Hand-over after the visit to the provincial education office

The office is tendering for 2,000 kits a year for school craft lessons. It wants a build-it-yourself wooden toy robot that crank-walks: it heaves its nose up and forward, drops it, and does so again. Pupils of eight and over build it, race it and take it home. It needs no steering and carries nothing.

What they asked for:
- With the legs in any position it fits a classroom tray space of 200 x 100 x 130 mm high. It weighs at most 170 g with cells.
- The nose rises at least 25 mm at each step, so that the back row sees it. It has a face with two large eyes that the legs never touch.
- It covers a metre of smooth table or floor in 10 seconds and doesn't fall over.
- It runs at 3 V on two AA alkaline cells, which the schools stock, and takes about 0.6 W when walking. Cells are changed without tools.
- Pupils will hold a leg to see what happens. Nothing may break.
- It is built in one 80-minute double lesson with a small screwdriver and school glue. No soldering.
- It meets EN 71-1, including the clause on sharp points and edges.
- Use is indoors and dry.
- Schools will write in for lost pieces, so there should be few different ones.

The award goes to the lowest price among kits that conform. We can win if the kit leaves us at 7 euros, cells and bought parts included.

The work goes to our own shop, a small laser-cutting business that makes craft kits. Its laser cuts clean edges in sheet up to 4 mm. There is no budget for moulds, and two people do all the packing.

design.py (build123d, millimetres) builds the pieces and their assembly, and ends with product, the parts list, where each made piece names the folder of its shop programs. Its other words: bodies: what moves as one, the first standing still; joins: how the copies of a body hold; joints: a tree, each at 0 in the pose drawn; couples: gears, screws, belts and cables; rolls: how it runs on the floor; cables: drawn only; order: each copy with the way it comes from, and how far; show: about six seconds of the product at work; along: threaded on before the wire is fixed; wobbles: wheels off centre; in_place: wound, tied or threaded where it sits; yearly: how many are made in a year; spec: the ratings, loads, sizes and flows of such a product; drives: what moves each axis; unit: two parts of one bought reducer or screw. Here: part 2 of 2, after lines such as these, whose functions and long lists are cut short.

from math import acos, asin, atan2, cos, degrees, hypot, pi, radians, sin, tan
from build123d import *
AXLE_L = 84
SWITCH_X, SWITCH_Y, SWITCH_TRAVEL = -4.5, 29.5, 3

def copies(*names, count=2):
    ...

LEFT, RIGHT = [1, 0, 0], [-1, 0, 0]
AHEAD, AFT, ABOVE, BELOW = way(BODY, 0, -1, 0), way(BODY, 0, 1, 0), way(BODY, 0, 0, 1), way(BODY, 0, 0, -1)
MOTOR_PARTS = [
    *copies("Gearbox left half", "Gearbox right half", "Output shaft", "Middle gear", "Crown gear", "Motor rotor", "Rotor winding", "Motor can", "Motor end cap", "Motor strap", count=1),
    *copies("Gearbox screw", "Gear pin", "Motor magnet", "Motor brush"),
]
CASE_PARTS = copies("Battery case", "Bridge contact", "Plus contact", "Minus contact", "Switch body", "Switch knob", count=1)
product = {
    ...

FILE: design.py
    "order": [
        {"put": ["Side panel-1"]},
        {"put": MOTOR_PARTS, "from": LEFT, "travel": 30},
        {"group": "tied deck", "steps": [  # made up by the packers, who also trim the tie; the leads join it to the motor
            {"put": ["Deck-1"]},
            {"put": ["Lead socket-1", *copies("Socket pin")], "from": LEFT, "travel": 20},
            {"put": ["Socket tie-1"], "in_place": "tied"},
        ]},
        {"put": ["@tied deck"], "from": LEFT, "travel": 30},
        {"put": ["Nose plate-1"], "from": AHEAD, "travel": 15},
        {"put": ["Floor panel-1"], "from": LEFT, "travel": 30},
        {"put": ["Side panel-2"], "from": LEFT, "travel": 15},
        {"put": ["Axle strip-1"], "from": RIGHT, "travel": AXLE_L},
        {"put": ["Axle strip-2"], "from": LEFT, "travel": AXLE_L + 5},
        *[step for n, out, inward in ((1, LEFT, RIGHT), (2, RIGHT, LEFT)) for step in (
            {"put": [f"Rear wheel-{n}"], "from": out, "travel": 10},
            {"group": f"leg {n}", "steps": [
                {"put": [f"Front wheel-{n}"]},
                {"put": [f"Tyre-{n}"], "from": out, "travel": 10},
                {"put": [f"Crank arm-{n}"], "from": inward, "travel": 10},
                {"put": [f"Wheel screw-{n}"], "from": inward, "travel": 15},
                {"put": [f"Hub spacer-{n}"], "from": inward, "travel": 10},
                {"put": [f"Hub cap-{n}"], "from": out, "travel": 10},
            ]},
            {"put": [f"@leg {n}"], "from": out, "travel": 15},
            {"put": [f"Hub screw-{n}"], "from": out, "travel": 15},
        )],
        {"put": ["Eye stalk-1"], "from": ABOVE, "travel": 10},
        *[{"put": [f"Eye back-{n}", f"Eye dome-{n}", f"Eye pupil-{n}"], "from": AHEAD, "travel": 15} for n in (1, 2)],
        {"put": ["Foam tape-1"], "from": ABOVE, "travel": 10},
        {"put": ["Battery lid-1"], "from": ABOVE, "travel": 15},
        {"group": "loaded case", "steps": [{"put": CASE_PARTS}, {"put": copies("Cell"), "from": BELOW, "travel": 20}]},
        {"put": ["@loaded case"], "from": ABOVE, "travel": 20},
        {"put": ["Lead plug-1", *copies("Plug contact")], "from": AFT, "travel": 12},
    ],
    "show": [
        {"move": {"switch": SWITCH_TRAVEL}, "seconds": 0.6},
        {"move": {"crank": 2160}, "seconds": 4.5, "steady": True},
        {"move": {"switch": 0}, "seconds": 0.6},
    ],
    "spec": {"grams": 140, "volts": 3, "watts": 0.6, "loads": [{"joint": "crank", "newton_metres": 0.04}]},
}
